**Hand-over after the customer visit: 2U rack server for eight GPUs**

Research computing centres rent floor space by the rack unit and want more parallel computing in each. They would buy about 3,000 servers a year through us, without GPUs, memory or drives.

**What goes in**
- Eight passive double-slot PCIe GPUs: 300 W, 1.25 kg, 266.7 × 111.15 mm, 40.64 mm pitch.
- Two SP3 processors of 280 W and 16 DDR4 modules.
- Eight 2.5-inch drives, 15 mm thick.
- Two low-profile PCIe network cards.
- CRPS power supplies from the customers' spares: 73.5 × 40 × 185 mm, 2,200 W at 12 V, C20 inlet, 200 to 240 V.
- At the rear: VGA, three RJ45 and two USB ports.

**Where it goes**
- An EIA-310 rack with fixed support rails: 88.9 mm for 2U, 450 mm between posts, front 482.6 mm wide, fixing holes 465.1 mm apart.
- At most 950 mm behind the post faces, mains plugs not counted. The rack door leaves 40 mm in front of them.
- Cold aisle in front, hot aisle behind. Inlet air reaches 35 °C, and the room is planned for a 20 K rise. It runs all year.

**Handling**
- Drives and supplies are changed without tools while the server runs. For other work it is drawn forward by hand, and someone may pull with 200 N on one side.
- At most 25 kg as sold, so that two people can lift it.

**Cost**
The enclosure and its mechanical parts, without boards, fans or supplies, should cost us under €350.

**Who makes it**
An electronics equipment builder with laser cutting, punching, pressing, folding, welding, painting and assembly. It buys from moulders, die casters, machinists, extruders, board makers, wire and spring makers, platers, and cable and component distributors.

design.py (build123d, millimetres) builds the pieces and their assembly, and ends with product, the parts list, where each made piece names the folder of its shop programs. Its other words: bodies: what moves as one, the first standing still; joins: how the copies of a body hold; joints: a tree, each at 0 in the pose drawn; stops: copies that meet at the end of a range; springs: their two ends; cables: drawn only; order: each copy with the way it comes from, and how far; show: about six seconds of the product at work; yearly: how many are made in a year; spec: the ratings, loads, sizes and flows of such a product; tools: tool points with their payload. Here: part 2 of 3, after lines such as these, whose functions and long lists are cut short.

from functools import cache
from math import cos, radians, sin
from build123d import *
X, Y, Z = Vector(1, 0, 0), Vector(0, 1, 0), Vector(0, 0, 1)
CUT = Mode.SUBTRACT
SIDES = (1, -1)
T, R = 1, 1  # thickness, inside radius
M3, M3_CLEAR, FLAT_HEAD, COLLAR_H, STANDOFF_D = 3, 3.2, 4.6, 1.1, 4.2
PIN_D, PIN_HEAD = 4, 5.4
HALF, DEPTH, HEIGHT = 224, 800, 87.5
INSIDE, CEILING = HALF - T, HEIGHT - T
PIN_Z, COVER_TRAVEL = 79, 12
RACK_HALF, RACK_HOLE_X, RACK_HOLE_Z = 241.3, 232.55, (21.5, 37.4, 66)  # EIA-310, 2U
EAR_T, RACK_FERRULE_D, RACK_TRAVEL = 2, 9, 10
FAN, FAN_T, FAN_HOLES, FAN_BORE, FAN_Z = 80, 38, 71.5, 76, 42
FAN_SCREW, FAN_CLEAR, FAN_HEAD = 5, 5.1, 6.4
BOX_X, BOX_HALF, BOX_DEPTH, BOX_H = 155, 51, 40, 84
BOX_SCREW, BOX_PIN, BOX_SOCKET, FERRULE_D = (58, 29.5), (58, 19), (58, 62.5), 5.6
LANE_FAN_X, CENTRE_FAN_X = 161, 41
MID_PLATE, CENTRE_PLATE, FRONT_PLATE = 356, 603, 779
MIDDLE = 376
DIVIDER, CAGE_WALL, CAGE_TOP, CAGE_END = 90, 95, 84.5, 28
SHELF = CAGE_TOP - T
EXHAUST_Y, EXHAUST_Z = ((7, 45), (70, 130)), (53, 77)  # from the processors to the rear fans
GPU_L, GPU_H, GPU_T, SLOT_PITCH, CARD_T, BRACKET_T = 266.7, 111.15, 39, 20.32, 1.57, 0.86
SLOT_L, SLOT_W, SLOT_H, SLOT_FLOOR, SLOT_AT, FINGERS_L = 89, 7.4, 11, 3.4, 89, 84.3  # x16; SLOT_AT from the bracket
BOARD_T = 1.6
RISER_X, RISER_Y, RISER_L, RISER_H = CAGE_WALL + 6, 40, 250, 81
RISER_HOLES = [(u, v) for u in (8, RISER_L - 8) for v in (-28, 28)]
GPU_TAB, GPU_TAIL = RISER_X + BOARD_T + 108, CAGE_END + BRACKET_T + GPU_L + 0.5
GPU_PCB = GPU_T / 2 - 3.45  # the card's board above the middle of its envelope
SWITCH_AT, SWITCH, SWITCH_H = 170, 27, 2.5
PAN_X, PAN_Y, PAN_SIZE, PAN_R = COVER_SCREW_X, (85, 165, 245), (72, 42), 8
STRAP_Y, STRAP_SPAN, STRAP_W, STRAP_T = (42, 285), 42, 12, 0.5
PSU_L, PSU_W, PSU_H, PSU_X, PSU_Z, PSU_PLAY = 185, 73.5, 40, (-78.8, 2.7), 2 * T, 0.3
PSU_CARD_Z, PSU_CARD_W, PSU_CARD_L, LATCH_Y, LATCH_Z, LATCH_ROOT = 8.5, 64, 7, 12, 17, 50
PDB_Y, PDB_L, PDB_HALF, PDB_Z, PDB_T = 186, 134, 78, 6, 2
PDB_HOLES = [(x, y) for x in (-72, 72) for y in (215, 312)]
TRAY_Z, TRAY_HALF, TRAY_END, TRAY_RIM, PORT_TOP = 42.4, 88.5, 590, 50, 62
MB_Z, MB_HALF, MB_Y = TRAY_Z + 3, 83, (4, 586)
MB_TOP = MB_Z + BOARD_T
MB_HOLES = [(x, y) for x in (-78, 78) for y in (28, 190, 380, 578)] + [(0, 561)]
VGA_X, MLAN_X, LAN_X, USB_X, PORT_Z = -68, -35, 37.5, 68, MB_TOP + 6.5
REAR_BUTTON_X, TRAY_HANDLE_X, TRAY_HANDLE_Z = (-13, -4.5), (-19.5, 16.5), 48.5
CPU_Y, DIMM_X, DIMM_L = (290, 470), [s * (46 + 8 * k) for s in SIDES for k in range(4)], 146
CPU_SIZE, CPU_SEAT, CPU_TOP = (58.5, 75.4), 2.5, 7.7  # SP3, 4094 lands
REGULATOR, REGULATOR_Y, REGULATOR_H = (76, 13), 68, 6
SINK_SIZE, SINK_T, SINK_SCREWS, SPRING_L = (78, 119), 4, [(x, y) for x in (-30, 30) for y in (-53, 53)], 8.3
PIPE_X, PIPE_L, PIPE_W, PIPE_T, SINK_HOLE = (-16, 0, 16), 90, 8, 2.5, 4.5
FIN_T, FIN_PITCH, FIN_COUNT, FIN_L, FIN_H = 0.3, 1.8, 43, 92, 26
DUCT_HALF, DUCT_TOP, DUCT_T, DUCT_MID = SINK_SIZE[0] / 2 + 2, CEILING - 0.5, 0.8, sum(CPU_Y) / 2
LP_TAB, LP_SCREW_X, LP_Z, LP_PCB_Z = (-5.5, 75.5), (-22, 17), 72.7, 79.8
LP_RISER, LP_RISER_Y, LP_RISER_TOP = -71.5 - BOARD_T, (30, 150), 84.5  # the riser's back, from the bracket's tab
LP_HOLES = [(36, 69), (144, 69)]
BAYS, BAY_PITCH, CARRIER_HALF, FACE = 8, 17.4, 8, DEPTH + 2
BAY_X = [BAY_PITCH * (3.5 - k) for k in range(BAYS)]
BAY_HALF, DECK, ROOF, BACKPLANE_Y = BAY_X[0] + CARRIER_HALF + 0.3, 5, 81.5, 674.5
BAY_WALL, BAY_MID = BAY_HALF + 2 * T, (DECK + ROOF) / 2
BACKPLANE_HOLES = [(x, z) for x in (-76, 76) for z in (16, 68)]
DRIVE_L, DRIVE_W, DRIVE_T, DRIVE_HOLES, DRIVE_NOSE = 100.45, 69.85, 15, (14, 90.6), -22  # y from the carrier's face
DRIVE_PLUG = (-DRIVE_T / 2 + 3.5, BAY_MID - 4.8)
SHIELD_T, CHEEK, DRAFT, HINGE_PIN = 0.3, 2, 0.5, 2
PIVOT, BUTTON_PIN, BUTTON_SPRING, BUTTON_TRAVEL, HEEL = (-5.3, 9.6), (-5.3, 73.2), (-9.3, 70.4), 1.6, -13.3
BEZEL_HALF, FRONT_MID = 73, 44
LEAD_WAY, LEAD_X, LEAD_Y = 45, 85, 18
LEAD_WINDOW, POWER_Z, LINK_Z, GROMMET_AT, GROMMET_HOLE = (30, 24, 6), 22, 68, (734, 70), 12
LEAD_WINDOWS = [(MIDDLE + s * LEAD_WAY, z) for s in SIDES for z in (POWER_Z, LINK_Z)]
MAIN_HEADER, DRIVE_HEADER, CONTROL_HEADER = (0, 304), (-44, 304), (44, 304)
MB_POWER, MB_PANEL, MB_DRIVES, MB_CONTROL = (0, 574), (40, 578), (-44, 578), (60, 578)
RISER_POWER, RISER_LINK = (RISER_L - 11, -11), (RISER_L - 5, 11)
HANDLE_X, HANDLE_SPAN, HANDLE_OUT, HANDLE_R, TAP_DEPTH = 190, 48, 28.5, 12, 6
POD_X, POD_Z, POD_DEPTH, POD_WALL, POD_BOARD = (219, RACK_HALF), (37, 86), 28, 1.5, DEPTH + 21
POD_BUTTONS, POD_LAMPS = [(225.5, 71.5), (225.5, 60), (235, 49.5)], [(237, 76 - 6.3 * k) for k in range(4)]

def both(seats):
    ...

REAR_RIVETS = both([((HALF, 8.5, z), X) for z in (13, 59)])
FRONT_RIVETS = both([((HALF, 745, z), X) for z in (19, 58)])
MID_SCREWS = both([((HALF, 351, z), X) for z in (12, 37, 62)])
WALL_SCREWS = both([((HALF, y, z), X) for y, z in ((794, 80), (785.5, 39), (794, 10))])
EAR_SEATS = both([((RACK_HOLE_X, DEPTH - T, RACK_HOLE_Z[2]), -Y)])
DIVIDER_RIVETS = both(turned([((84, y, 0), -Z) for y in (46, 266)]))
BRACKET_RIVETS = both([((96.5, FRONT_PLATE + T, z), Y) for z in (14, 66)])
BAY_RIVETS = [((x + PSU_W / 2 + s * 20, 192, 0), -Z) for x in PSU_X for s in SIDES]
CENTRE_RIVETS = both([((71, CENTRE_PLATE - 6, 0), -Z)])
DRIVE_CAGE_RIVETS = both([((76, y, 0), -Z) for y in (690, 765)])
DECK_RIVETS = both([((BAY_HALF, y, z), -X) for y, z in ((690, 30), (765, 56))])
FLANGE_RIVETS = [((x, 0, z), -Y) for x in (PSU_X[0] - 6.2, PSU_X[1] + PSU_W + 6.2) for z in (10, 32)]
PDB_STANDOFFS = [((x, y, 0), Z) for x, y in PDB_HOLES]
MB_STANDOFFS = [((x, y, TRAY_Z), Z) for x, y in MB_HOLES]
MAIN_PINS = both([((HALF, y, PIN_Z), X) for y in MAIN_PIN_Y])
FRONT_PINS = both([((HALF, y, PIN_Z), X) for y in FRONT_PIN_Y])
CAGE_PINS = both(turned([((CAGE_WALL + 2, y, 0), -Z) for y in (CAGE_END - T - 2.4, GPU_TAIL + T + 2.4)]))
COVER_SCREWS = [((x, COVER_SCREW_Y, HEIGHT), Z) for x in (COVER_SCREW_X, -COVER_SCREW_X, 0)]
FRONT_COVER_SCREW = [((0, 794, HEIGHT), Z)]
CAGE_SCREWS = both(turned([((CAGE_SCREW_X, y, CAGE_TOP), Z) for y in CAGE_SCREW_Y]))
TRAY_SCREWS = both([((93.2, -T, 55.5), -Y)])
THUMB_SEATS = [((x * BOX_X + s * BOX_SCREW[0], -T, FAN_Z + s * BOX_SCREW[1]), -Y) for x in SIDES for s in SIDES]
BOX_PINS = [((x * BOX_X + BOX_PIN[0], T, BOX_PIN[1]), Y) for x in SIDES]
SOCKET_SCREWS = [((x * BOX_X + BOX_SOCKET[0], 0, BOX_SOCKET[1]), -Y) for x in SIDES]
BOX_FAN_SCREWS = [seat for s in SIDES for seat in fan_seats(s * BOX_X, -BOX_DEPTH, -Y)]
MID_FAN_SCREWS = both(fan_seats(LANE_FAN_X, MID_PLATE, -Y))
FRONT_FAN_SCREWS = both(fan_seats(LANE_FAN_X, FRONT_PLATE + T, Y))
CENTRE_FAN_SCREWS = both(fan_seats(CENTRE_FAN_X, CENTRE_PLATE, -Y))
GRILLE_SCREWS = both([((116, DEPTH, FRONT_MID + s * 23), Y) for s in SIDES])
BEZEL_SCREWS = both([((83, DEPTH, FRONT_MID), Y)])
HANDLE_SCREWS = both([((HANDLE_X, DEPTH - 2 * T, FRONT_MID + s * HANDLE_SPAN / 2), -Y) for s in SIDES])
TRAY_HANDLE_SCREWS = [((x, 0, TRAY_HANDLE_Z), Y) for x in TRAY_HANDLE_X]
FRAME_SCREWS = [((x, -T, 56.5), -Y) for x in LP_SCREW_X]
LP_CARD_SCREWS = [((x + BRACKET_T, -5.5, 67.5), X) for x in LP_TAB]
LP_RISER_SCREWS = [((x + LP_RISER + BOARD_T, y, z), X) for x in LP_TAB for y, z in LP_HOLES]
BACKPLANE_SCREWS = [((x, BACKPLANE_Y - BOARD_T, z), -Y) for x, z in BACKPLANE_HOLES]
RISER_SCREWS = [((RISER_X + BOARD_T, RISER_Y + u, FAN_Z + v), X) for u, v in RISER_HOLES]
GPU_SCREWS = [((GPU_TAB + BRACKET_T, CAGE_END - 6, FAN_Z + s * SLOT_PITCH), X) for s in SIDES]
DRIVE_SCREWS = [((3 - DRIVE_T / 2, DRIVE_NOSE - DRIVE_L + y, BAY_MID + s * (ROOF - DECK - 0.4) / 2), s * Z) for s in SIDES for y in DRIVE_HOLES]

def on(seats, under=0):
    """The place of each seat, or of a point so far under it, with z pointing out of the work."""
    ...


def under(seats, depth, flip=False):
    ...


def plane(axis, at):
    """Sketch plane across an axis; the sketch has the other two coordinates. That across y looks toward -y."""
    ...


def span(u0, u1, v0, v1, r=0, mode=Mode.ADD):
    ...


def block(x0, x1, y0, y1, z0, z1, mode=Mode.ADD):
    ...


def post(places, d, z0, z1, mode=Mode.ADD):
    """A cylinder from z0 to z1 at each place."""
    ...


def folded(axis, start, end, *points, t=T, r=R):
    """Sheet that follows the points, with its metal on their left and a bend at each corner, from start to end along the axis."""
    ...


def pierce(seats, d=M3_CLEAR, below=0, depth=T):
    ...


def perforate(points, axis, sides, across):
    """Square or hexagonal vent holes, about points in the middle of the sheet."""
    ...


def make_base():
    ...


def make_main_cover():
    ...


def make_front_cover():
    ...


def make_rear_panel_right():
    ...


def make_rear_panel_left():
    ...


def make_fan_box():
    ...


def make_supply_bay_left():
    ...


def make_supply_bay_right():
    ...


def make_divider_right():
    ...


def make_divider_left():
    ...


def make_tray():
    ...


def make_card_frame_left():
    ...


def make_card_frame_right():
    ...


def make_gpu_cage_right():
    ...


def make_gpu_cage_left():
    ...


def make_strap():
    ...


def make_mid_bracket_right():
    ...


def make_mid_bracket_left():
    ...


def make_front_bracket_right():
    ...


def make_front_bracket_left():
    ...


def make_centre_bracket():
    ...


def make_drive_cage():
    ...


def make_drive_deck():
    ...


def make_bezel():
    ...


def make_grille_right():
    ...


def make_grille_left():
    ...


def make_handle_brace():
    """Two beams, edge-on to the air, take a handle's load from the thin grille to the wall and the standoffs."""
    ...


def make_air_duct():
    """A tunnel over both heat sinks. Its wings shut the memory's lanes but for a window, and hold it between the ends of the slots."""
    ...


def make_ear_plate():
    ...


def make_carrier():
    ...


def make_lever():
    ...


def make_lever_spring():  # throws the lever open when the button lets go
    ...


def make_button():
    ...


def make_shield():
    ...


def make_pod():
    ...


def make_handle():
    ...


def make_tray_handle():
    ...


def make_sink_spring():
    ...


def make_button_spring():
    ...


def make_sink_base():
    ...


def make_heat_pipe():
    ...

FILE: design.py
def make_fin_stack():  # zipped fins, stacked along z
    length = FIN_PITCH * (FIN_COUNT - 1) + FIN_T
    with BuildPart() as stack:
        block(0, FIN_L, 0, FIN_H, 0, length)
        with Locations(*[(FIN_L / 2, FIN_H / 2, FIN_PITCH * (k + 0.5) + FIN_T / 2) for k in range(FIN_COUNT - 1)]):
            Box(FIN_L, FIN_H - 2 * FIN_T, FIN_PITCH - FIN_T, mode=CUT)
    return stack.part


CHIP_SINK_L, CHIP_SINK_W, CHIP_SINK_H, CHIP_FINS = 70, 61.2, 8.5, 16


def make_chip_sink():  # extruded along x
    with BuildPart() as sink:
        with BuildSketch(Plane.YZ):
            span(-CHIP_SINK_W / 2, CHIP_SINK_W / 2, 0, 2)
            with Locations((0, CHIP_SINK_H / 2)), GridLocations((CHIP_SINK_W - 1.2) / (CHIP_FINS - 1), 0, CHIP_FINS, 1):
                Rectangle(1.2, CHIP_SINK_H)
        extrude(amount=CHIP_SINK_L / 2, both=True)
    return sink.part


# ---------------------------------------------------------------- bare boards

def board(u0, u1, v0, v1, holes, thickness=BOARD_T, windows=(), tongue=None, pegs=()):
    with BuildPart() as pcb:
        with BuildSketch():
            span(u0, u1, v0, v1, 1)
            if tongue:
                span(*tongue)
            for window in windows:
                span(*window, 0.9, CUT)
            with Locations(*holes):
                Circle(M3_CLEAR / 2, mode=CUT)
            for peg in pegs:  # of the large connectors
                with Locations(peg):
                    Circle(1.5, mode=CUT)
        extrude(amount=thickness)
    return pcb.part


def main_pegs(x, y):
    return [(x + s * 19.4, y - 3.2) for s in SIDES]


def make_motherboard():
    return board(-MB_HALF, MB_HALF, *MB_Y, MB_HOLES, pegs=main_pegs(*MB_POWER))


def make_power_board():
    return board(-PDB_HALF, PDB_HALF, PDB_Y, PDB_Y + PDB_L, PDB_HOLES, PDB_T, pegs=main_pegs(*MAIN_HEADER))


def make_gpu_riser():
    return board(0, RISER_L, -RISER_H / 2, RISER_H / 2, RISER_HOLES, pegs=[(RISER_POWER[0] + 5.8, RISER_POWER[1] + s * 2.35) for s in SIDES])


LP_SLOT_Y = T + SLOT_AT
KEY_Y, KEY_W, FINGER_TIP = LP_SLOT_Y - FINGERS_L / 2 + 12.15, 1.9, MB_TOP + SLOT_FLOOR


def make_card_riser():  # PCIe x16 card edge
    tip = FINGER_TIP
    return board(*LP_RISER_Y, tip + 8.4, LP_RISER_TOP, LP_HOLES, tongue=(LP_SLOT_Y - FINGERS_L / 2, LP_SLOT_Y + FINGERS_L / 2, tip, tip + 9),
                 windows=[(KEY_Y - KEY_W / 2, KEY_Y + KEY_W / 2, tip - 2, tip + 8.4)])


SOCKET_U = [-x - DRIVE_PLUG[0] for x in BAY_X]


def make_backplane():
    return board(-80, 80, 4, 80, BACKPLANE_HOLES, windows=[(u + 4.7, u + BAY_PITCH - 4.7, 12, 63) for u in SOCKET_U[:-1]])


def make_pod_board():
    return board(2.1 - POD_X[1], -2.1 - POD_X[0], POD_Z[0] + 2.2, POD_Z[1] - 2.2, [(-RACK_HOLE_X, RACK_HOLE_Z[2])])


# ---------------------------------------------------------------- bought parts

KNURL = 0.08  # knurls and ribs are drawn as plain bands, with a part of their bite


def turned_part(*outline):
    """Adds the outline (radius, z), revolved about z."""
    with BuildSketch(Plane.XZ) as half:
        Polygon(*outline, align=None)
    revolve(half.sketch, Axis.Z)


def cross_recess(top, across, depth):
    for a, b in ((across / 2, across / 9), (across / 9, across / 2)):
        block(-a, a, -b, b, top - depth, top + 1, CUT)


def make_flat_screw(length=4, d=M3, head=FLAT_HEAD, clear=M3_CLEAR):
    sink = (head - clear) / 2
    with BuildPart() as screw:
        turned_part((0, 0), (head / 2, 0), (clear / 2, -sink), (d / 2, -sink), (d / 2, 0.3 - length), (d / 2 - 0.3, -length), (0, -length))
        cross_recess(0, 0.55 * head, 0.9)
    return screw.part


def make_pan_screw(length):  # ISO 7045 M3
    with BuildPart() as screw:
        turned_part((0, 2.4), (1.6, 2.4), (2.8, 1.1), (2.8, 0), (1.5, 0), (1.5, 0.36 - length), (1.15, -length), (0, -length))
        cross_recess(2.4, 3, 1.4)
    return screw.part


def make_rivet(grip=2 * T):
    with BuildPart() as rivet:
        turned_part((0.8, 0), (FLAT_HEAD / 2, 0), (1.6, -0.7), (1.55, -0.7), (1.55, -grip), (2.1, -grip), (2.1, -grip - 0.8), (1.5, -grip - 1.4), (0.8, -grip - 1.4))
    return rivet.part


def make_pin():
    shank = (PIN_D + KNURL) / 2
    with BuildPart() as pin:
        turned_part((0, 0), (PIN_HEAD / 2, 0), (shank, -0.65), (shank, -T), (PIN_D / 2, -T), (PIN_D / 2, -3.4), (PIN_D / 2 - 0.6, -4), (0, -4))
    return pin.part


def make_tube(length, outer=STANDOFF_D, inner=M3):
    with BuildPart() as tube:
        turned_part((inner / 2, 0), (outer / 2, 0), (outer / 2, length), (inner / 2, length))
    return tube.part


def make_hinge_pin():
    with BuildPart() as pin:
        post([(0, 0)], HINGE_PIN, 0, 2 * CARRIER_HALF)
        chamfer(pin.edges().sort_by(Axis.Z)[0], 0.3)
        post([(0, 0)], HINGE_PIN + KNURL, 2 * CARRIER_HALF - CHEEK, 2 * CARRIER_HALF)
    return pin.part


def make_grommet():
    with BuildPart() as grommet:
        turned_part((4, -2 - T), (8, -2 - T), (8, -T), (GROMMET_HOLE / 2, -T), (GROMMET_HOLE / 2, 0), (8, 0), (8, 2), (4, 2))
        fillet([e for e in grommet.edges().filter_by(GeomType.CIRCLE) if e.radius > 7], 0.8)
    return grommet.part


def make_edging():
    """Lines a window in sheet that lies under z = 0."""
    w, h, r = LEAD_WINDOW
    with BuildPart() as edging:
        for grow, top, depth, mode in ((2, 0.8, 0.8, Mode.ADD), (0, 0, T, Mode.ADD), (2, -T, 0.8, Mode.ADD), (-1, 1, 3, CUT)):
            with BuildSketch(plane("z", top)):
                RectangleRounded(w + 2 * grow, h + 2 * grow, r + grow)
            extrude(amount=-depth, mode=mode)
    return edging.part

def make_edge_strip():
    with BuildPart() as strip:
        block(-8, 8, -2, 1, -T - 0.8, 0.8)
        block(-8, 8, -2, 0, -T, 0, CUT)
    return strip.part


def make_box_ferrule():
    shank = (FERRULE_D + KNURL) / 2
    with BuildPart() as ferrule:
        turned_part((1.7, -T), (shank, -T), (shank, 0), (4, 0), (4, 9), (1.7, 9))
    return ferrule.part


def make_box_screw():
    with BuildPart() as screw:
        turned_part((0, -4), (1.2, -4), (1.5, -3.7), (1.5, 9), (4.3, 9), (4.3, 13), (3.6, 14), (0, 14))
        cross_recess(14, 3.4, 1.6)
    return screw.part

def make_rack_ferrule():
    shank = (RACK_FERRULE_D + KNURL) / 2
    with BuildPart() as ferrule:
        turned_part((3.3, -EAR_T - T), (shank, -EAR_T - T), (shank, 0), (6, 0), (6, 1.5), (5.2, 2), (5.2, 15), (2.7, 15), (2.7, 12), (3.3, 12))
    return ferrule.part


def make_rack_screw():
    with BuildPart() as screw:
        turned_part((0, -2.5), (2.5, -2.5), (2.5, 10.5), (3.2, 10.5), (3.2, 12), (2.5, 12), (2.5, 15 + RACK_TRAVEL), (5.4, 15 + RACK_TRAVEL), (5.4, 14), (7, 14), (7, 27), (6, 28.5), (0, 28.5))
        cross_recess(28.5, 6, 2.5)
    return screw.part


def make_sink_screw():
    head = 0.7 + SINK_T + SPRING_L
    with BuildPart() as screw:
        turned_part((0, -4), (1.5, -4), (1.5, 0), (2, 0), (2, head), (3.6, head), (3.6, head + 3), (0, head + 3))
        cross_recess(head + 3, 3.6, 1.8)
    return screw.part


def make_fan():
    """The outlet face, with the struts, lies on z = 0."""
    with BuildPart() as fan:
        with BuildSketch():
            RectangleRounded(FAN, FAN, 3)
            Circle(FAN_BORE / 2, mode=CUT)
            with GridLocations(FAN_HOLES, FAN_HOLES, 2, 2):
                Circle(2.15, mode=CUT)
        extrude(amount=FAN_T)
        with BuildSketch():
            Circle(19)
            for angle in (45, 135):
                Rectangle(FAN_BORE + 1, 2, rotation=angle)
        extrude(amount=5)
        post([(0, 0)], 8, 5, 20)
    return fan.part


def rotor(d, hub, z0, z1):
    with BuildPart() as wheel:
        with PolarLocations((d + hub) / 4 - 1, 5), Locations((0, 0, (z0 + z1) / 2)):
            Box((d - hub) / 2 + 4, 1.2, (z1 - z0) * 1.2, rotation=(40, 0, 0))
        post([(0, 0)], d, z0, z1, Mode.INTERSECT)
        post([(0, 0)], hub, z0, z1)
    return wheel.part


def make_rotor():
    return rotor(FAN_BORE - 2, 38, 5.1, FAN_T - 2) - Cylinder(4.05, 40.2)


def make_fan_socket():
    with BuildPart() as socket:
        block(-19, 4, T, 9, -3, 4)
        block(-19, -7, T, 9, -12, 4)
        block(-16, -10, T, 7, -10.5, 1.5, CUT)
        pierce([((0, T, 0), -Y)], M3, depth=6)
    return socket.part


def latch_room(mode):
    block(PSU_W - 3.5, PSU_W, 0, LATCH_ROOT + 8, LATCH_Z - 4.2, LATCH_Z + 4.2, mode)


def make_supply():
    """Its origin is the lower left corner of the face that shows."""
    with BuildPart() as supply:
        with BuildSketch(plane("y", 0)):
            span(0, PSU_W, 0, PSU_H, 1.2)
        extrude(amount=-PSU_L)
        block((PSU_W - PSU_CARD_W) / 2, (PSU_W + PSU_CARD_W) / 2, PSU_L, PSU_L + PSU_CARD_L, PSU_CARD_Z - 0.8, PSU_CARD_Z + 0.8)
        block(1.5, 38.5, T, 28, 1.5, 38.5, CUT)
        block(4, 36, 28, PSU_L, 16, 37, CUT)
        block(40, 69, 0, 22, 2, 38, CUT)
        latch_room(CUT)
        with BuildSketch(Plane((20, 0, 20), x_dir=X, z_dir=-Y)):  # finger guard
            Rectangle(36, 36)
            Circle(10, mode=CUT)
            Rectangle(36, 1.6, mode=CUT)
            for angle in (45, 135):
                Rectangle(52, 1.6, rotation=angle, mode=CUT)
            with GridLocations(32, 32, 2, 2):
                Circle(4.6, mode=CUT)
        extrude(amount=-T, mode=CUT)
        with Locations(*on([((20 + a, 0, 20 + b), -Y) for a in (-16, 16) for b in (-16, 16)])):
            Cylinder(2.8, 1.4)
            cross_recess(0.7, 3, 0.9)
    return supply.part


def make_supply_fan():
    with BuildPart() as fan:
        block(-18.5, 18.5, -18.5, 18.5, T, 28)
        post([(0, 0)], 35, T, 28, CUT)
        add(rotor(36, 19, 2, 20))
    return Plane((20, 0, 20), x_dir=X, z_dir=Y) * fan.part


def make_supply_inlet():  # IEC 60320 C20, on its side
    with BuildPart() as inlet:
        block(40, 69, -1.5, 22, 2, 38)
        with BuildSketch(plane("y", -1.5)):
            span(44, 65, 5.5, 34.5, 3)
        extrude(amount=-20, mode=CUT)
        for x, z, tip in ((58.5, 13.5, 3), (58.5, 26.5, 3), (50.5, 20, 0.5)):
            block(x - 1, x + 1, tip, 18.5, z - 3, z + 3)
    return inlet.part


def make_supply_handle():
    with BuildPart() as handle:
        folded("z", 16.5, 24, (0, 0), (0, -19), (39, -19), (39, 0), t=2)
    return handle.part


def make_supply_latch():
    with BuildPart() as latch:
        with BuildSketch(plane("z", LATCH_Z - 4)):
            Polygon((PSU_W - 0.8, -15), (PSU_W, -15), (PSU_W, LATCH_Y), (PSU_W + 1.5, LATCH_Y), (PSU_W + 1.5, LATCH_Y + 1), (PSU_W, LATCH_Y + 7), (PSU_W, LATCH_ROOT + 8),
                    (PSU_W - 3.5, LATCH_ROOT + 8), (PSU_W - 3.5, LATCH_ROOT), (PSU_W - 0.8, LATCH_ROOT), align=None)
        extrude(amount=8)
    return latch.part


def make_supply_tab():
    with BuildPart() as tab:
        with BuildSketch(plane("x", PSU_W - 2.5)):
            span(-35, -15, LATCH_Z - 9, LATCH_Z + 9, 2)
        extrude(amount=3)
        for y in (-30, -26, -22):
            block(PSU_W + 0.5, PSU_W + 0.9, y, y + 1, LATCH_Z - 5.5, LATCH_Z + 5.5)
    return tab.part


def edge_socket(length, width, height, slot_l, slot_w, floor, lead):
    """A card-edge socket along x, its mouth up, with a funnel."""
    with BuildPart() as socket:
        block(-length / 2, length / 2, -width / 2, width / 2, 0, height)
        block(-slot_l / 2, slot_l / 2, -slot_w / 2, slot_w / 2, floor, height, CUT)
        chamfer(socket.faces().sort_by(Axis.Z)[-1].inner_wires()[0].edges(), lead)
    return socket.part


def make_pcie_slot():
    return edge_socket(SLOT_L, SLOT_W, SLOT_H, FINGERS_L + 0.5, 1.8, SLOT_FLOOR, 0.8)


def make_supply_socket():
    return edge_socket(PSU_CARD_W + 8, 2 * (PSU_Z + PSU_CARD_Z - PDB_Z - PDB_T), 2 * PSU_CARD_L - 0.5, PSU_CARD_W + 0.6, 1.9, PSU_CARD_L, 1.2)


def make_drive_socket():  # SFF-8639
    return edge_socket(44, 5, FACE + DRIVE_NOSE - DRIVE_L - BACKPLANE_Y + 4.6, 39.5, 1.5, 4.5, 1.2)


def make_memory_slot():  # DDR4, 288 contacts
    with BuildPart() as slot:
        block(-3.25, 3.25, -DIMM_L / 2, DIMM_L / 2, 0, 6)
        for s in SIDES:
            block(-3.25, 3.25, s * 64, s * DIMM_L / 2, 6, 20)
        block(-0.75, 0.75, -66.8, 66.8, 2.4, 20, CUT)
    return slot.part


def make_cpu_socket():
    with BuildPart() as socket:
        with BuildSketch():
            RectangleRounded(*SINK_SIZE, 4)
        extrude(amount=5)
        block(-CPU_SIZE[0] / 2 - 0.1, CPU_SIZE[0] / 2 + 0.1, -CPU_SIZE[1] / 2 - 0.1, CPU_SIZE[1] / 2 + 0.1, CPU_SEAT, 5, CUT)
        post(SINK_SCREWS, 7, 5, CPU_TOP - 0.7)
        post(SINK_SCREWS, M3, 1, CPU_TOP, CUT)
    return socket.part


def make_chip(w, l, h):
    with BuildPart() as chip:
        block(-w / 2, w / 2, -l / 2, l / 2, 0, h / 2)
        block(2 - w / 2, w / 2 - 2, 2 - l / 2, l / 2 - 2, h / 2, h)
    return chip.part


def make_regulator_sink():
    with BuildPart() as sink:
        with BuildSketch(plane("y", REGULATOR[1] / 2)):
            span(-REGULATOR[0] / 2, REGULATOR[0] / 2, REGULATOR_H, REGULATOR_H + 2)
            with Locations((0, REGULATOR_H + 5)), GridLocations(5, 0, 16, 1):
                Rectangle(1, 10)
        extrude(amount=REGULATOR[1])
    return sink.part


# Ports stand on z = 0, their faces on y = 0.
def make_vga():
    z = PORT_Z + 0.5 - MB_TOP
    with BuildPart() as port:
        block(-15.4, 15.4, 0, 15, 0, 13.2)
        with BuildSketch(plane("y", 0)) as shell, Locations((0, z)):
            Trapezoid(17.4, 8.2, 80, rotation=180)
            fillet(shell.vertices(), 2)
        extrude(amount=6.5)
        jacks = on([((s * 12.5, 0, z), -Y) for s in SIDES])
        post(jacks, 4, 0, 6)
        post(jacks, 2.4, 1, 6, CUT)
        pierce([((2.29 * (i - 2 + (j % 2 - 0.5) / 2), -6.5, z + 1.98 * (j - 1)), -Y) for i in range(5) for j in range(3)], 1.1, depth=4)
    return port.part


def make_jack(count):  # RJ45
    with BuildPart() as jack:
        block(-8 * count, 8 * count, 0, 21, 0, 13.5)
        for x in [16 * k - 8 * (count - 1) for k in range(count)]:
            block(x - 5.95, x + 5.95, 0, 11.2, 2, 8.8, CUT)
            block(x - 3.15, x + 3.15, 0, 11.2, 8.8, 10.4, CUT)
            block(x - 2.03, x + 2.03, 0, 2.4, 10.4, 12, CUT)
            block(x - 3.15, x + 3.15, 2.4, 11.2, 10.4, 12, CUT)
    return jack.part


def make_usb():
    with BuildPart() as usb:
        block(-7.3, 7.3, 0, 17, 0, 14.8)
        for z in (1.2, 8.2):
            block(-6.25, 6.25, 0, 9, z, z + 5.1, CUT)
            block(-5.5, 5.5, 0.4, 9, z + 2.7, z + 4.5)
    return usb.part


def make_rear_button():
    with BuildPart() as switch:
        block(-3.5, 3.5, 3, 10, 0, 10)
        post(on([((0, 3, PORT_Z - MB_TOP), -Y)]), 5, 0, 5)
    return switch.part


def make_front_button():
    with BuildPart() as switch:
        block(-3, 3, -3, 3, 0, 3.5)
        post([(0, 0)], 3.5, 3.5, 10)
    return switch.part


def make_light_pipe():
    length = FACE + POD_DEPTH - POD_BOARD
    with BuildPart() as pipe:
        post([(0, 0)], 1.6 + KNURL, 1, length)
        post([(0, 0)], 2.4, 1, length - POD_WALL)
    return pipe.part


def network_card(ports, vents, mouth):
    """Low-profile PCIe card; x = 0 is the underside of its bracket's tab."""
    foot, under_side, face = LP_RISER + BOARD_T + SLOT_FLOOR, LP_PCB_Z - CARD_T / 2, T + BRACKET_T
    with BuildPart() as card:
        block(foot + 8.25, 0, face, face + 167.65, under_side, under_side + CARD_T)
        block(foot, foot + 8.25, LP_SLOT_Y - FINGERS_L / 2, LP_SLOT_Y + FINGERS_L / 2, under_side, under_side + CARD_T)
        block(-70, BRACKET_T, T, face, LP_Z - 9.21, LP_Z + 9.21)
        block(-79.2, -70, T, face, LP_Z - 5.1, LP_Z + 5.1)
        block(0, BRACKET_T, -10, T, LP_Z - 9.21, LP_Z + 9.21)
        block(-50, -12, 70, 115, under_side - 9, under_side)
        for x in ports:  # SFP cages
            block(x - 7.4, x + 7.4, mouth, 49, under_side - 10.4, under_side)
            block(x - 7, x + 7, mouth, 47, under_side - 9.7, under_side - 0.75, CUT)
        pierce([((BRACKET_T, *LP_CARD_SCREWS[0][0][1:]), X)], 3.6)
        perforate([(x, T + BRACKET_T / 2, LP_Z + z) for x in vents for z in (-4.2, 0, 4.2)], "y", 6, 3.2)
    return card.part


def make_network_card():
    return network_card((-50, -30), (-63,), -1)


def make_fabric_card():
    return network_card((-51, -21), (-65.5, -61, -40.5, -36, -31.5), T)


def make_gpu():
    """Passive double-slot card; x = 0 is the riser's face, y = 0 its bracket's."""
    half, foot, end, tab = GPU_T / 2, SLOT_FLOOR + 8.25, BRACKET_T + GPU_L, GPU_TAB - RISER_X - BOARD_T
    with BuildPart() as gpu:
        block(foot, SLOT_FLOOR + GPU_H, BRACKET_T, end, -half, half)
        block(SLOT_FLOOR, foot, SLOT_AT - FINGERS_L / 2, SLOT_AT + FINGERS_L / 2, GPU_PCB - CARD_T / 2, GPU_PCB + CARD_T / 2)
        block(-2, tab, 0, BRACKET_T, -half, half)
        block(tab, tab + BRACKET_T, -11, BRACKET_T, -half, half)
        for s in SIDES:
            block(tab - 120, -2, 0, BRACKET_T, s * SLOT_PITCH / 2 - 5.1, s * SLOT_PITCH / 2 + 5.1)
        with Locations((54, end / 2, -2)), GridLocations(5, 0, 16, 1):  # air ways between its fins
            Box(4.2, end, 30, mode=CUT)
        pierce([((tab + BRACKET_T, -6, 0), X)], 3.6)
    return gpu.part


def make_drive():
    tail, (x, z) = DRIVE_NOSE - DRIVE_L, DRIVE_PLUG
    with BuildPart() as drive:
        block(-DRIVE_T / 2, DRIVE_T / 2, tail, DRIVE_NOSE, BAY_MID - DRIVE_W / 2, BAY_MID + DRIVE_W / 2)
        block(x - 3, x + 3, tail, tail + 5, z - 23, z + 23, CUT)
        block(x - 0.6, x + 0.6, tail + 0.2, tail + 5, z - 19.5, z + 19.5)
        pierce(DRIVE_SCREWS, M3, 3, 4.5)
        pierce([((-DRIVE_T / 2, tail + y, BAY_MID + s * 61.72 / 2), -X) for s in SIDES for y in DRIVE_HOLES], M3, depth=1.2)
    return drive.part


# ---------------------------------------------------------------- where the copies stand

def stand(at, x, z):
    return Plane(at, x_dir=x, z_dir=z).location


def within(parents, places):
    return [parent * place for parent in parents for place in places]


HOME = Location()
TURN = Pos(0, 2 * MIDDLE) * Rot(0, 0, 180)  # rear right to front left
FLIP = Pos(0, 0, 2 * FAN_Z) * Rot(0, 180, 0)  # the left riser and its cards lie upside down
CAGES = [HOME, TURN, FLIP, TURN * FLIP]  # rear right, front left, rear left, front right
RISERS = within(CAGES, [stand((RISER_X, RISER_Y, FAN_Z), Y, X)])
CARD_RISERS = [stand((x + LP_RISER, 0, 0), Y, X) for x in LP_TAB]
FAN_AT = [(s * x, y) for x, y in ((BOX_X, T - BOX_DEPTH), (LANE_FAN_X, MID_PLATE + T), (LANE_FAN_X, FRONT_PLATE - FAN_T), (CENTRE_FAN_X, CENTRE_PLATE + T)) for s in SIDES]
FANS = [stand((x, y, FAN_Z), X, Y) for x, y in FAN_AT]
SUPPLIES = [Pos(x, 0, PSU_Z) for x in PSU_X]
CARRIERS = [Pos(x, FACE) for x in BAY_X]
CPUS = [Pos(0, y, MB_TOP) for y in CPU_Y]
REGULATORS = within(CPUS, [Pos(0, s * REGULATOR_Y) for s in SIDES])
SINKS = within(CPUS, [Pos(0, 0, CPU_TOP)])
SINK_SPRINGS = within(SINKS, [Pos(x, y, SINK_T) for x, y in SINK_SCREWS])
BACKPLANE, POD_PCB = stand((0, BACKPLANE_Y - BOARD_T, 0), -X, Y), stand((0, POD_BOARD - BOARD_T, 0), -X, Y)
GPU_SLOTS = [(CAGE_END + SLOT_AT - RISER_Y, s * SLOT_PITCH + GPU_PCB) for s in SIDES]
MB_SLOTS = [(x + LP_RISER + BOARD_T / 2, LP_SLOT_Y) for x in LP_TAB]
EAR_THUMBS = on(both([((RACK_HOLE_X, FACE, RACK_HOLE_Z[0]), Y)]))
RIVETS = DIVIDER_RIVETS + BRACKET_RIVETS + BAY_RIVETS + CENTRE_RIVETS + DRIVE_CAGE_RIVETS + DECK_RIVETS + FLANGE_RIVETS + REAR_RIVETS + FRONT_RIVETS
FLAT_SCREWS = (MID_SCREWS + WALL_SCREWS + GRILLE_SCREWS + BEZEL_SCREWS + SOCKET_SCREWS + CAGE_SCREWS + COVER_SCREWS + FRONT_COVER_SCREW)
FAN_SCREWS = BOX_FAN_SCREWS + MID_FAN_SCREWS + FRONT_FAN_SCREWS + CENTRE_FAN_SCREWS
MB_SCREWS, PDB_SCREWS = under(MB_STANDOFFS, TRAY_Z - MB_TOP), under(PDB_STANDOFFS, -PDB_Z - PDB_T)
PAN_SCREWS = MB_SCREWS + BACKPLANE_SCREWS + LP_CARD_SCREWS + FRAME_SCREWS + TRAY_SCREWS
LONG_SCREWS = PDB_SCREWS + LP_RISER_SCREWS + HANDLE_SCREWS + TRAY_HANDLE_SCREWS
PINS = MAIN_PINS + FRONT_PINS + BOX_PINS + CAGE_PINS
SHORT_POSTS = MB_STANDOFFS + [((x, y, SHELF), Z) for (x, y, _), _ in COVER_SCREWS]


def in_dividers(*points):
    return [stand((s * DIVIDER, y, z), s * Y, s * X) for s in SIDES for y, z in points]


def copies(piece, places):
    return [place * piece for place in places]


if __name__ == "__main__":
    flat, pan, long_pan, button = make_flat_screw(), make_pan_screw(4), make_pan_screw(6), make_button()
    assembly = Compound(children=[
        HOME * make_base(),  # Base-1
        HOME * make_main_cover(),  # Main cover-1
        HOME * make_front_cover(),  # Front cover-1
        HOME * make_rear_panel_right(),  # Right rear panel-1
        HOME * make_rear_panel_left(),  # Left rear panel-1
        *copies(make_fan_box(), [Pos(s * BOX_X) for s in SIDES]),  # Fan box

        HOME * make_supply_bay_left(),  # Left supply bay-1
        HOME * make_supply_bay_right(),  # Right supply bay-1
        HOME * make_divider_right(),  # Right divider-1
        HOME * make_divider_left(),  # Left divider-1
        HOME * make_tray(),  # Tray-1
        stand((sum(TRAY_HANDLE_X) / 2, -T, TRAY_HANDLE_Z), X, -Y) * make_tray_handle(),  # Tray handle-1
        HOME * make_card_frame_left(),  # Left card frame-1
        HOME * make_card_frame_right(),  # Right card frame-1

        *copies(make_gpu_cage_right(), [HOME, TURN]),  # GPU cage A
        *copies(make_gpu_cage_left(), [HOME, TURN]),  # GPU cage B
        *copies(make_strap(), [turn * Pos(s * PAN_X, y) for s in SIDES for turn in (HOME, TURN) for y in STRAP_Y]),  # Lifting strap
        HOME * make_mid_bracket_right(),  # Right middle bracket-1
        HOME * make_mid_bracket_left(),  # Left middle bracket-1
        HOME * make_front_bracket_right(),  # Right front bracket-1
        HOME * make_front_bracket_left(),  # Left front bracket-1
        HOME * make_centre_bracket(),  # Centre bracket-1
        HOME * make_drive_cage(),  # Drive cage-1
        HOME * make_drive_deck(),  # Drive deck-1
        HOME * make_bezel(),  # Bezel-1
        HOME * make_grille_right(),  # Right grille-1
        HOME * make_grille_left(),  # Left grille-1
        *copies(make_handle(), [stand((s * HANDLE_X, DEPTH, FRONT_MID), Z, Y) for s in SIDES]),  # Handle
        *copies(make_handle_brace(), [HOME, Pos(0, 0, 2 * FRONT_MID) * Rot(0, 180, 0)]),  # Handle brace
        Pos(0, DUCT_MID) * make_air_duct(),  # Air duct-1
        *copies(make_ear_plate(), [HOME, Pos(-2 * RACK_HOLE_X)]),  # Ear plate
        HOME * make_pod(),  # Control pod-1
        *copies(make_carrier(), CARRIERS),  # Carrier
        *copies(make_lever(), CARRIERS),  # Lever
        *copies(make_lever_spring(), CARRIERS),  # Lever spring
        *copies(button, CARRIERS[:4]),  # Blue button
        *copies(button, CARRIERS[4:]),  # Orange button
        *copies(make_button_spring(), within(CARRIERS, [Pos(0, *BUTTON_SPRING)])),  # Button spring
        *copies(make_shield(), CARRIERS),  # Carrier shield
        *copies(make_sink_base(), SINKS),  # Sink base
        *copies(make_fin_stack(), within(SINKS, [stand((-(FIN_PITCH * (FIN_COUNT - 1) + FIN_T) / 2, -FIN_L / 2, SINK_T), Y, X)])),  # Fin stack
        *copies(make_sink_spring(), SINK_SPRINGS),  # Sink spring
        *copies(make_chip_sink(), within(RISERS, [Pos(SWITCH_AT, 0, BOARD_T + SWITCH_H)])),  # Switch heat sink
        Pos(0, 0, MB_Z) * make_motherboard(),  # Motherboard-1
        Pos(0, 0, PDB_Z) * make_power_board(),  # Power board-1
        *copies(make_gpu_riser(), RISERS),  # GPU riser
        *copies(make_card_riser(), CARD_RISERS),  # Card riser
        BACKPLANE * make_backplane(),  # Backplane-1
        POD_PCB * make_pod_board(),  # Pod board-1
        *copies(make_fan(), FANS),  # Fan
        *copies(make_rotor(), FANS),  # Fan rotor
        *copies(make_fan_socket(), [Pos(p) for p, _ in SOCKET_SCREWS]),  # Fan socket
        *copies(make_supply(), SUPPLIES),  # Supply
        *copies(make_supply_fan(), SUPPLIES),  # Supply blower
        *copies(make_supply_inlet(), SUPPLIES),  # Supply inlet
        *copies(make_supply_handle(), SUPPLIES),  # Supply handle
        *copies(make_supply_latch(), SUPPLIES),  # Supply latch
        *copies(make_supply_tab(), SUPPLIES),  # Supply tab
        *copies(make_supply_socket(), within(SUPPLIES, [stand((PSU_W / 2, PSU_L + 2 * PSU_CARD_L, PSU_CARD_Z), X, -Y)])),  # Supply socket
        *copies(make_cpu_socket(), CPUS),  # Processor socket
        *copies(make_chip(*CPU_SIZE, CPU_TOP - CPU_SEAT), within(CPUS, [Pos(0, 0, CPU_SEAT)])),  # Processor
        *copies(make_chip(*REGULATOR, REGULATOR_H), REGULATORS),  # Regulator
        *copies(make_regulator_sink(), REGULATORS),  # Regulator sink
        *copies(make_heat_pipe(), within(SINKS, [Pos(x, 0, SINK_T - PIPE_T) for x in PIPE_X])),  # Heat pipe
        *copies(make_sink_screw(), within(SINKS, [Pos(x, y, -0.7) for x, y in SINK_SCREWS])),  # Sink screw
        *copies(make_memory_slot(), within(CPUS, [Pos(x) for x in DIMM_X])),  # Memory slot
        *copies(make_pcie_slot(), within(RISERS, [Pos(u, v, BOARD_T) for u, v in GPU_SLOTS]) + within(CARD_RISERS, [Pos(LP_SLOT_Y, LP_PCB_Z, BOARD_T)])
                + [stand((x, y, MB_TOP), Y, Z) for x, y in MB_SLOTS]),  # PCIe slot
        *copies(make_chip(SWITCH, SWITCH, SWITCH_H), within(RISERS, [Pos(SWITCH_AT, 0, BOARD_T)])),  # Switch chip
        *copies(make_drive_socket(), [stand((x + DRIVE_PLUG[0], BACKPLANE_Y, DRIVE_PLUG[1]), Z, Y) for x in BAY_X]),  # Drive socket
        Pos(VGA_X, 0, MB_TOP) * make_vga(),  # VGA port-1
        Pos(MLAN_X, 0, MB_TOP) * make_jack(1),  # Management jack-1
        Pos(LAN_X, 0, MB_TOP) * make_jack(2),  # Network jacks-1
        Pos(USB_X, 0, MB_TOP) * make_usb(),  # USB ports-1
        *copies(make_rear_button(), [Pos(x, 0, MB_TOP) for x in REAR_BUTTON_X]),  # Rear switch
        *copies(make_front_button(), [stand((x, POD_BOARD, z), X, Y) for x, z in POD_BUTTONS]),  # Front switch
        *copies(make_light_pipe(), [stand((x, POD_BOARD, z), X, Y) for x, z in POD_LAMPS]),  # Light pipe
        Pos(LP_TAB[0]) * make_network_card(),  # Network card-1
        Pos(LP_TAB[1]) * make_fabric_card(),  # Fabric card-1
        *copies(make_gpu(), within(CAGES, [Pos(RISER_X + BOARD_T, CAGE_END, FAN_Z + s * SLOT_PITCH) for s in SIDES])),  # GPU
        *copies(make_drive(), CARRIERS),  # Drive
        *copies(make_box_ferrule(), on(THUMB_SEATS)),  # Box ferrule
        *copies(make_box_screw(), on(THUMB_SEATS)),  # Box thumb screw
        *copies(make_rack_ferrule(), EAR_THUMBS),  # Rack ferrule
        *copies(make_rack_screw(), EAR_THUMBS),  # Rack thumb screw
        *copies(make_edging(), in_dividers(*LEAD_WINDOWS)),  # Edging
        *copies(make_edge_strip(), in_dividers((LEAD_Y - 2, EXHAUST_Z[0]))),  # Edge strip
        *copies(make_grommet(), in_dividers(GROMMET_AT)),  # Grommet
        *copies(make_rivet(), on(RIVETS)),  # Rivet
        *copies(make_rivet(T + EAR_T), on(EAR_SEATS[1:])),  # Ear rivet
        *copies(make_flat_screw(28), on(EAR_SEATS[:1])),  # Pod screw
        stand((RACK_HOLE_X, FACE, RACK_HOLE_Z[2]), X, Y) * make_tube(POD_BOARD - BOARD_T - FACE, 5, M3_CLEAR),  # Pod spacer-1
        *copies(flat, on(FLAT_SCREWS)),  # Flat screw
        *copies(make_flat_screw(6), within(CARRIERS, on(DRIVE_SCREWS))),  # Drive screw
        *copies(make_flat_screw(10, FAN_SCREW, FAN_HEAD, FAN_CLEAR), on(FAN_SCREWS)),  # Fan screw
        *copies(pan, on(PAN_SCREWS)),  # Pan screw
        *copies(long_pan, on(LONG_SCREWS)),  # Long screw
        *copies(long_pan, within(CAGES, on(RISER_SCREWS))),  # Riser screw
        *copies(pan, within(CAGES, on(GPU_SCREWS))),  # GPU screw
        *copies(make_pin(), on(PINS)),  # Guide pin
        *copies(make_hinge_pin(), within(CARRIERS, on([((-CARRIER_HALF, *p), X) for p in (PIVOT, BUTTON_PIN)]))),  # Hinge pin
        *copies(make_tube(3), on(SHORT_POSTS)),  # Short standoff
        *copies(make_tube(4), on(LP_RISER_SCREWS, BOARD_T + 4)),  # Card standoff
        *copies(make_tube(CEILING - ROOF), on(FRONT_COVER_SCREW, HEIGHT - ROOF)),  # Roof standoff
        *copies(make_tube(6), within(CAGES, on(RISER_SCREWS, BOARD_T + 6)) + on(PDB_STANDOFFS)),  # Board standoff
        *copies(make_tube(20), on(GRILLE_SCREWS, DEPTH - FRONT_PLATE)),  # Grille standoff
    ])


# ---------------------------------------------------------------- the product

def named(piece, *numbers):
    return [f"{piece}-{n}" for n in numbers]


def run(piece, count, group=0):
    """The names of one group of so many copies."""
    return named(piece, *range(count * group + 1, count * group + count + 1))


def put(names, way, travel=100):
    return {"put": [names] if isinstance(names, str) else names, "from": tuple(way), "travel": travel}


def along(name, *path):
    return {"put": [name], "path": path}


def group(name, steps, way, travel=100):
    return [{"group": name, "steps": steps}, put("@" + name, way, travel)]


FASTENERS = {"Rivet": RIVETS, "Flat screw": FLAT_SCREWS, "Fan screw": FAN_SCREWS, "Pan screw": PAN_SCREWS, "Long screw": LONG_SCREWS, "Guide pin": PINS, "Short standoff": SHORT_POSTS}


def at(piece, seats):
    """The names of the copies on these seats."""
    return [f"{piece}-{FASTENERS[piece].index(seat) + 1}" for seat in seats]


def drive(piece, seats, travel=12):
    ways = {tuple(way) for _, way in seats}
    return [put(at(piece, [s for s in seats if tuple(s[1]) == way]), way, travel) for way in sorted(ways)]


def half(seats, k):
    return seats[k * len(seats) // 2:(k + 1) * len(seats) // 2]


def fan_steps(k, way):
    return [put([f"Fan-{k + 1}", f"Fan rotor-{k + 1}"], way, 45), *drive("Fan screw", FAN_SCREWS[2 * k:2 * k + 2])]


HAND = ("Right", "Left")
CAGE_NAMES = ["GPU cage A-1", "GPU cage A-2", "GPU cage B-1", "GPU cage B-2"]
CAGE_OUT = [X, -X, -X, X]
BUTTONS = run("Blue button", 4) + run("Orange button", 4)
SUPPLY_PARTS = ["Supply", "Supply blower", "Supply inlet", "Supply handle", "Supply latch", "Supply tab"]
MB_PARTS = run("Processor socket", 2) + run("Regulator", 4) + run("Memory slot", 16) + run("Rear switch", 2) + ["PCIe slot-11", "PCIe slot-12", "VGA port-1", "Management jack-1", "Network jacks-1", "USB ports-1"]


def cage_steps(k):
    out = CAGE_OUT[k]
    riser = [put(f"GPU riser-{k + 1}", out), put(run("PCIe slot", 2, k) + [f"Switch chip-{k + 1}"], out), put(f"Switch heat sink-{k + 1}", out)]
    post = [put(at("Short standoff", [SHORT_POSTS[-2 if k == 1 else -3]]), -Z, 5)] if k % 2 else []
    return group(f"cage {k + 1}", [put(CAGE_NAMES[k], Z), put(run("Board standoff", 4, k), -out, 10), *post, {"put": run("Lifting strap", 2, k), "in_place": "threaded"},
                                   {"group": f"riser {k + 1}", "steps": riser}, along(f"@riser {k + 1}", tuple(out * 3), (0, 0, -100)), put(run("Riser screw", 4, k), out, 10), put(f"GPU-{2 * k + 1}", out, 140), put(f"GPU-{2 * k + 2}", out, 140),
                                   put(run("GPU screw", 2, k), out, 10)], Z)


def sink_steps(k):
    sink = [put(f"Sink base-{k + 1}", Z), put(run("Heat pipe", 3, k), Z), put(f"Fin stack-{k + 1}", Z)]
    return [put(f"Processor-{k + 1}", Z), *group(f"sink {k + 1}", sink, Z), put(run("Sink spring", 4, k), Z), put(run("Sink screw", 4, k), Z)]


def card_steps(k):
    riser = [put(f"Card riser-{k + 1}", X), put(f"PCIe slot-{9 + k}", X)]
    frame = [put(f"{HAND[1 - k]} card frame-1", Z), put(run("Card standoff", 2, k), -X, 10), *group(f"card riser {k + 1}", riser, X),
             *drive("Long screw", half(LP_RISER_SCREWS, k)), along(("Network card-1", "Fabric card-1")[k], (9, 0, 0), (0, 4, 0), (80, 0, 0)), *drive("Pan screw", half(LP_CARD_SCREWS, k))]
    return group(f"card {k + 1}", frame, Z)


def carrier_steps(k):
    n, screws = k + 1, run("Drive screw", 4, k)
    latch = [put(BUTTONS[k], Y), put(f"Button spring-{n}", Z)]
    return {"group": f"carrier {n}", "steps": [put(f"Carrier-{n}", Y), *group(f"button {n}", latch, Y, 20), put(f"Hinge pin-{2 * n}", X, 20), put(f"Lever spring-{n}", Y, 25),
                                  {**put(f"Lever-{n}", Y, 20), "aside": {BUTTONS[k]: [0, 0, BUTTON_TRAVEL]}}, put(f"Hinge pin-{2 * n - 1}", X, 20),
                                  put(f"Carrier shield-{n}", X, 20), put(f"Drive-{n}", X, 20), put(screws[:2], Z, 10), put(screws[2:], -Z, 10)]}


order = [put("Base-1", Z), put(run("Board standoff", 4, 4), -Z, 10), *drive("Guide pin", CAGE_PINS), put(["Left supply bay-1", "Right supply bay-1"], Z), *drive("Rivet", BAY_RIVETS)]
for k, s in enumerate(SIDES):
    order += group(f"{HAND[k]} rear", [put(f"{HAND[k]} rear panel-1", Y), *drive("Guide pin", half(BOX_PINS, k)), put(f"Fan socket-{k + 1}", Y, 20), *drive("Flat screw", half(SOCKET_SCREWS, k))], -Y, 30)
    order += [{"group": f"{HAND[k]} middle", "steps": [put(f"{HAND[k]} middle bracket-1", Z), *fan_steps(2 + k, Y)]}, along(f"@{HAND[k]} middle", (-5 * s, 0, 0), (0, 0, 100))]
    guards = [put(run("Edging", 4, k), -s * X, 10), put(f"Grommet-{k + 1}", s * X, 10), along(f"Edge strip-{k + 1}", (0, 0, 5), (-10 * s, 0, 0))]
    order += [*group(f"{HAND[k]} divider", [put(f"{HAND[k]} divider-1", Z), *guards], Z)]
    order += group(f"{HAND[k]} front", [put(f"{HAND[k]} front bracket-1", Z), put(run("Grille standoff", 2, k), -Y, 25), *fan_steps(4 + k, -Y)], Y)

order += [
    *drive("Rivet", REAR_RIVETS + FRONT_RIVETS + FLANGE_RIVETS), *drive("Flat screw", MID_SCREWS),
    *drive("Rivet", DIVIDER_RIVETS + BRACKET_RIVETS),
    *group("power board", [put("Power board-1", Z), put(run("Supply socket", 2), Z)], Z), *drive("Long screw", PDB_SCREWS),
    *group("drive cage", [put("Drive cage-1", Z), put("Roof standoff-1", -Z, 8), put("Drive deck-1", -Z), *drive("Rivet", DECK_RIVETS),
                          *group("backplane", [put("Backplane-1", Y), put(run("Drive socket", BAYS), Y)], -Y, 20), *drive("Pan screw", BACKPLANE_SCREWS)], Z),
    *drive("Rivet", DRIVE_CAGE_RIVETS),
    *group("centre fans", [put("Centre bracket-1", Z), put(at("Short standoff", SHORT_POSTS[-1:]), -Z, 5), *fan_steps(6, Y), *fan_steps(7, Y)], Z), *drive("Rivet", CENTRE_RIVETS),
    *group("tray", [put("Tray-1", Z), put(at("Short standoff", MB_STANDOFFS), -Z, 5), put("Tray handle-1", -Y), *drive("Long screw", TRAY_HANDLE_SCREWS),
                    {"group": "motherboard", "steps": [put("Motherboard-1", Z), put(MB_PARTS + run("Regulator sink", 4), Z)]}, along("@motherboard", (0, 8, 0), (0, 0, 50)),
                    *drive("Pan screw", MB_SCREWS), *sink_steps(0), *sink_steps(1)], -Y, 620),
    *drive("Pan screw", TRAY_SCREWS), *card_steps(0), *card_steps(1), *drive("Pan screw", FRAME_SCREWS), put("Air duct-1", Z),
    *[step for k in range(4) for step in cage_steps(k)], *drive("Flat screw", CAGE_SCREWS), put("Bezel-1", Y),
    *[step for k in range(2) for step in group(f"{HAND[k]} grille", [put(f"{HAND[k]} grille-1", Y), put(f"Handle-{k + 1}", Y), put(f"Handle brace-{k + 1}", -Y), *drive("Long screw", half(HANDLE_SCREWS, k))], Y)],
    *drive("Flat screw", WALL_SCREWS + GRILLE_SCREWS + BEZEL_SCREWS),
    put(run("Ear plate", 2), Y), *[put([f"Rack ferrule-{n}", f"Rack thumb screw-{n}"], Y, 20) for n in (1, 2)], put("Ear rivet-1", -Y, 12),
    *group("pod", [put("Control pod-1", Y), put(run("Light pipe", 4), -Y, 30), *group("pod board", [put("Pod board-1", Y), put(run("Front switch", 3), Y)], -Y, 40), put("Pod spacer-1", -Y, 30)], Y),
    put("Pod screw-1", -Y, 30)]
for cover, pins, screws in (("Front cover", FRONT_PINS, FRONT_COVER_SCREW), ("Main cover", MAIN_PINS, COVER_SCREWS)):
    order += [{"group": cover, "steps": [put(cover + "-1", Z), *drive("Guide pin", pins)]}, along("@" + cover, (0, -COVER_TRAVEL, 0), (0, 0, 40)), *drive("Flat screw", screws)]
for k in range(2):
    thumbs = [put([f"Box ferrule-{n}", f"Box thumb screw-{n}"], -Y, 20) for n in (2 * k + 1, 2 * k + 2)]
    order += group(f"fan box {k + 1}", [put(f"Fan box-{k + 1}", Y), *thumbs, *fan_steps(k, Y)], -Y, 20)
    order += [put([f"{part}-{k + 1}" for part in SUPPLY_PARTS], -Y, 210)]
# Each carrier goes in with its lever open, and the lever is shut afterwards
order += [*map(carrier_steps, range(BAYS)), put([f"@carrier {k + 1}" for k in range(BAYS)], Y, 130)]


def joined(how, host, *names):
    return [[name, host, how] for name in names]


joins = [*joined("press", "Base-1", *run("Board standoff", 4, 4), *run("Rack ferrule", 2), *at("Guide pin", CAGE_PINS)), *joined("press", "Tray-1", *at("Short standoff", MB_STANDOFFS)),
         *joined("press", "Main cover-1", *at("Guide pin", MAIN_PINS)), *joined("press", "Front cover-1", *at("Guide pin", FRONT_PINS)),
         *[[post_, host, "press"] for post_, host in zip(at("Short standoff", SHORT_POSTS[-3:]), (CAGE_NAMES[3], CAGE_NAMES[1], "Centre bracket-1"))],
         ["Roof standoff-1", "Drive cage-1", "press"], *joined("solder", "Motherboard-1", *MB_PARTS), *joined("solder", "Power board-1", *run("Supply socket", 2)),
         *joined("solder", "Backplane-1", *run("Drive socket", BAYS)), *joined("solder", "Pod board-1", *run("Front switch", 3)),
         *joined("press", "Control pod-1", *run("Light pipe", 4))]
for k in range(2):
    joins += [*joined("press", f"{HAND[k]} rear panel-1", *at("Guide pin", half(BOX_PINS, k))), *joined("press", f"{HAND[k]} front bracket-1", *run("Grille standoff", 2, k)),
              *joined("press", f"{HAND[1 - k]} card frame-1", *run("Card standoff", 2, k)), *joined("press", f"Fan box-{k + 1}", *run("Box ferrule", 2, k)),
              *joined("snap", f"{HAND[k]} divider-1", f"Grommet-{k + 1}", *run("Edging", 4, k)), [f"Edge strip-{k + 1}", f"{HAND[k]} divider-1", "clamp"],
              *joined("solder", f"Sink base-{k + 1}", f"Fin stack-{k + 1}", *run("Heat pipe", 3, k)), [f"PCIe slot-{9 + k}", f"Card riser-{k + 1}", "solder"]]
for k in range(4):
    joins += [*joined("press", CAGE_NAMES[k], *run("Board standoff", 4, k)), *joined("solder", f"GPU riser-{k + 1}", f"Switch chip-{k + 1}", *run("PCIe slot", 2, k)),
              [f"Switch heat sink-{k + 1}", f"Switch chip-{k + 1}", "glue"]]  # thermal adhesive
for k in range(BAYS):
    joins += joined("press", f"Carrier-{k + 1}", *run("Hinge pin", 2, k))

# Covers, cages, duct and tray come out only once screws and leads are undone; they have no joints, and their ways are in the order
bodies, joints, stops, springs = {"frame": []}, [], [], []
UNDONE = 40 * 360
for k, s in enumerate(SIDES):
    box, thumbs = f"fan box {k + 1}", {f"box screw {n}": UNDONE for n in (2 * k + 1, 2 * k + 2)}
    bodies[box] = [f"Fan box-{k + 1}", f"Fan-{k + 1}", *run("Box ferrule", 2, k), *run("Fan screw", 2, k)]
    joints += [{"name": box, "type": "slide", "on": "frame", "moves": box, "at": [s * BOX_X, 0, FAN_Z], "axis": [0, -1, 0], "range": [0, 15], "comes_out": True, "after": thumbs}]
    stops += [{"joint": box, "at": 0, "between": [f"Fan box-{k + 1}", f"{HAND[k]} rear panel-1"]}]
for n, (seat, _) in enumerate(THUMB_SEATS, 1):
    bodies[f"box screw {n}"] = [f"Box thumb screw-{n}"]
    joints += [{"name": f"box screw {n}", "type": "screw", "on": "frame", "moves": f"box screw {n}", "at": seat, "axis": [0, -1, 0], "pitch": 0.5,
                "range": [0, UNDONE], "comes_out": True}]
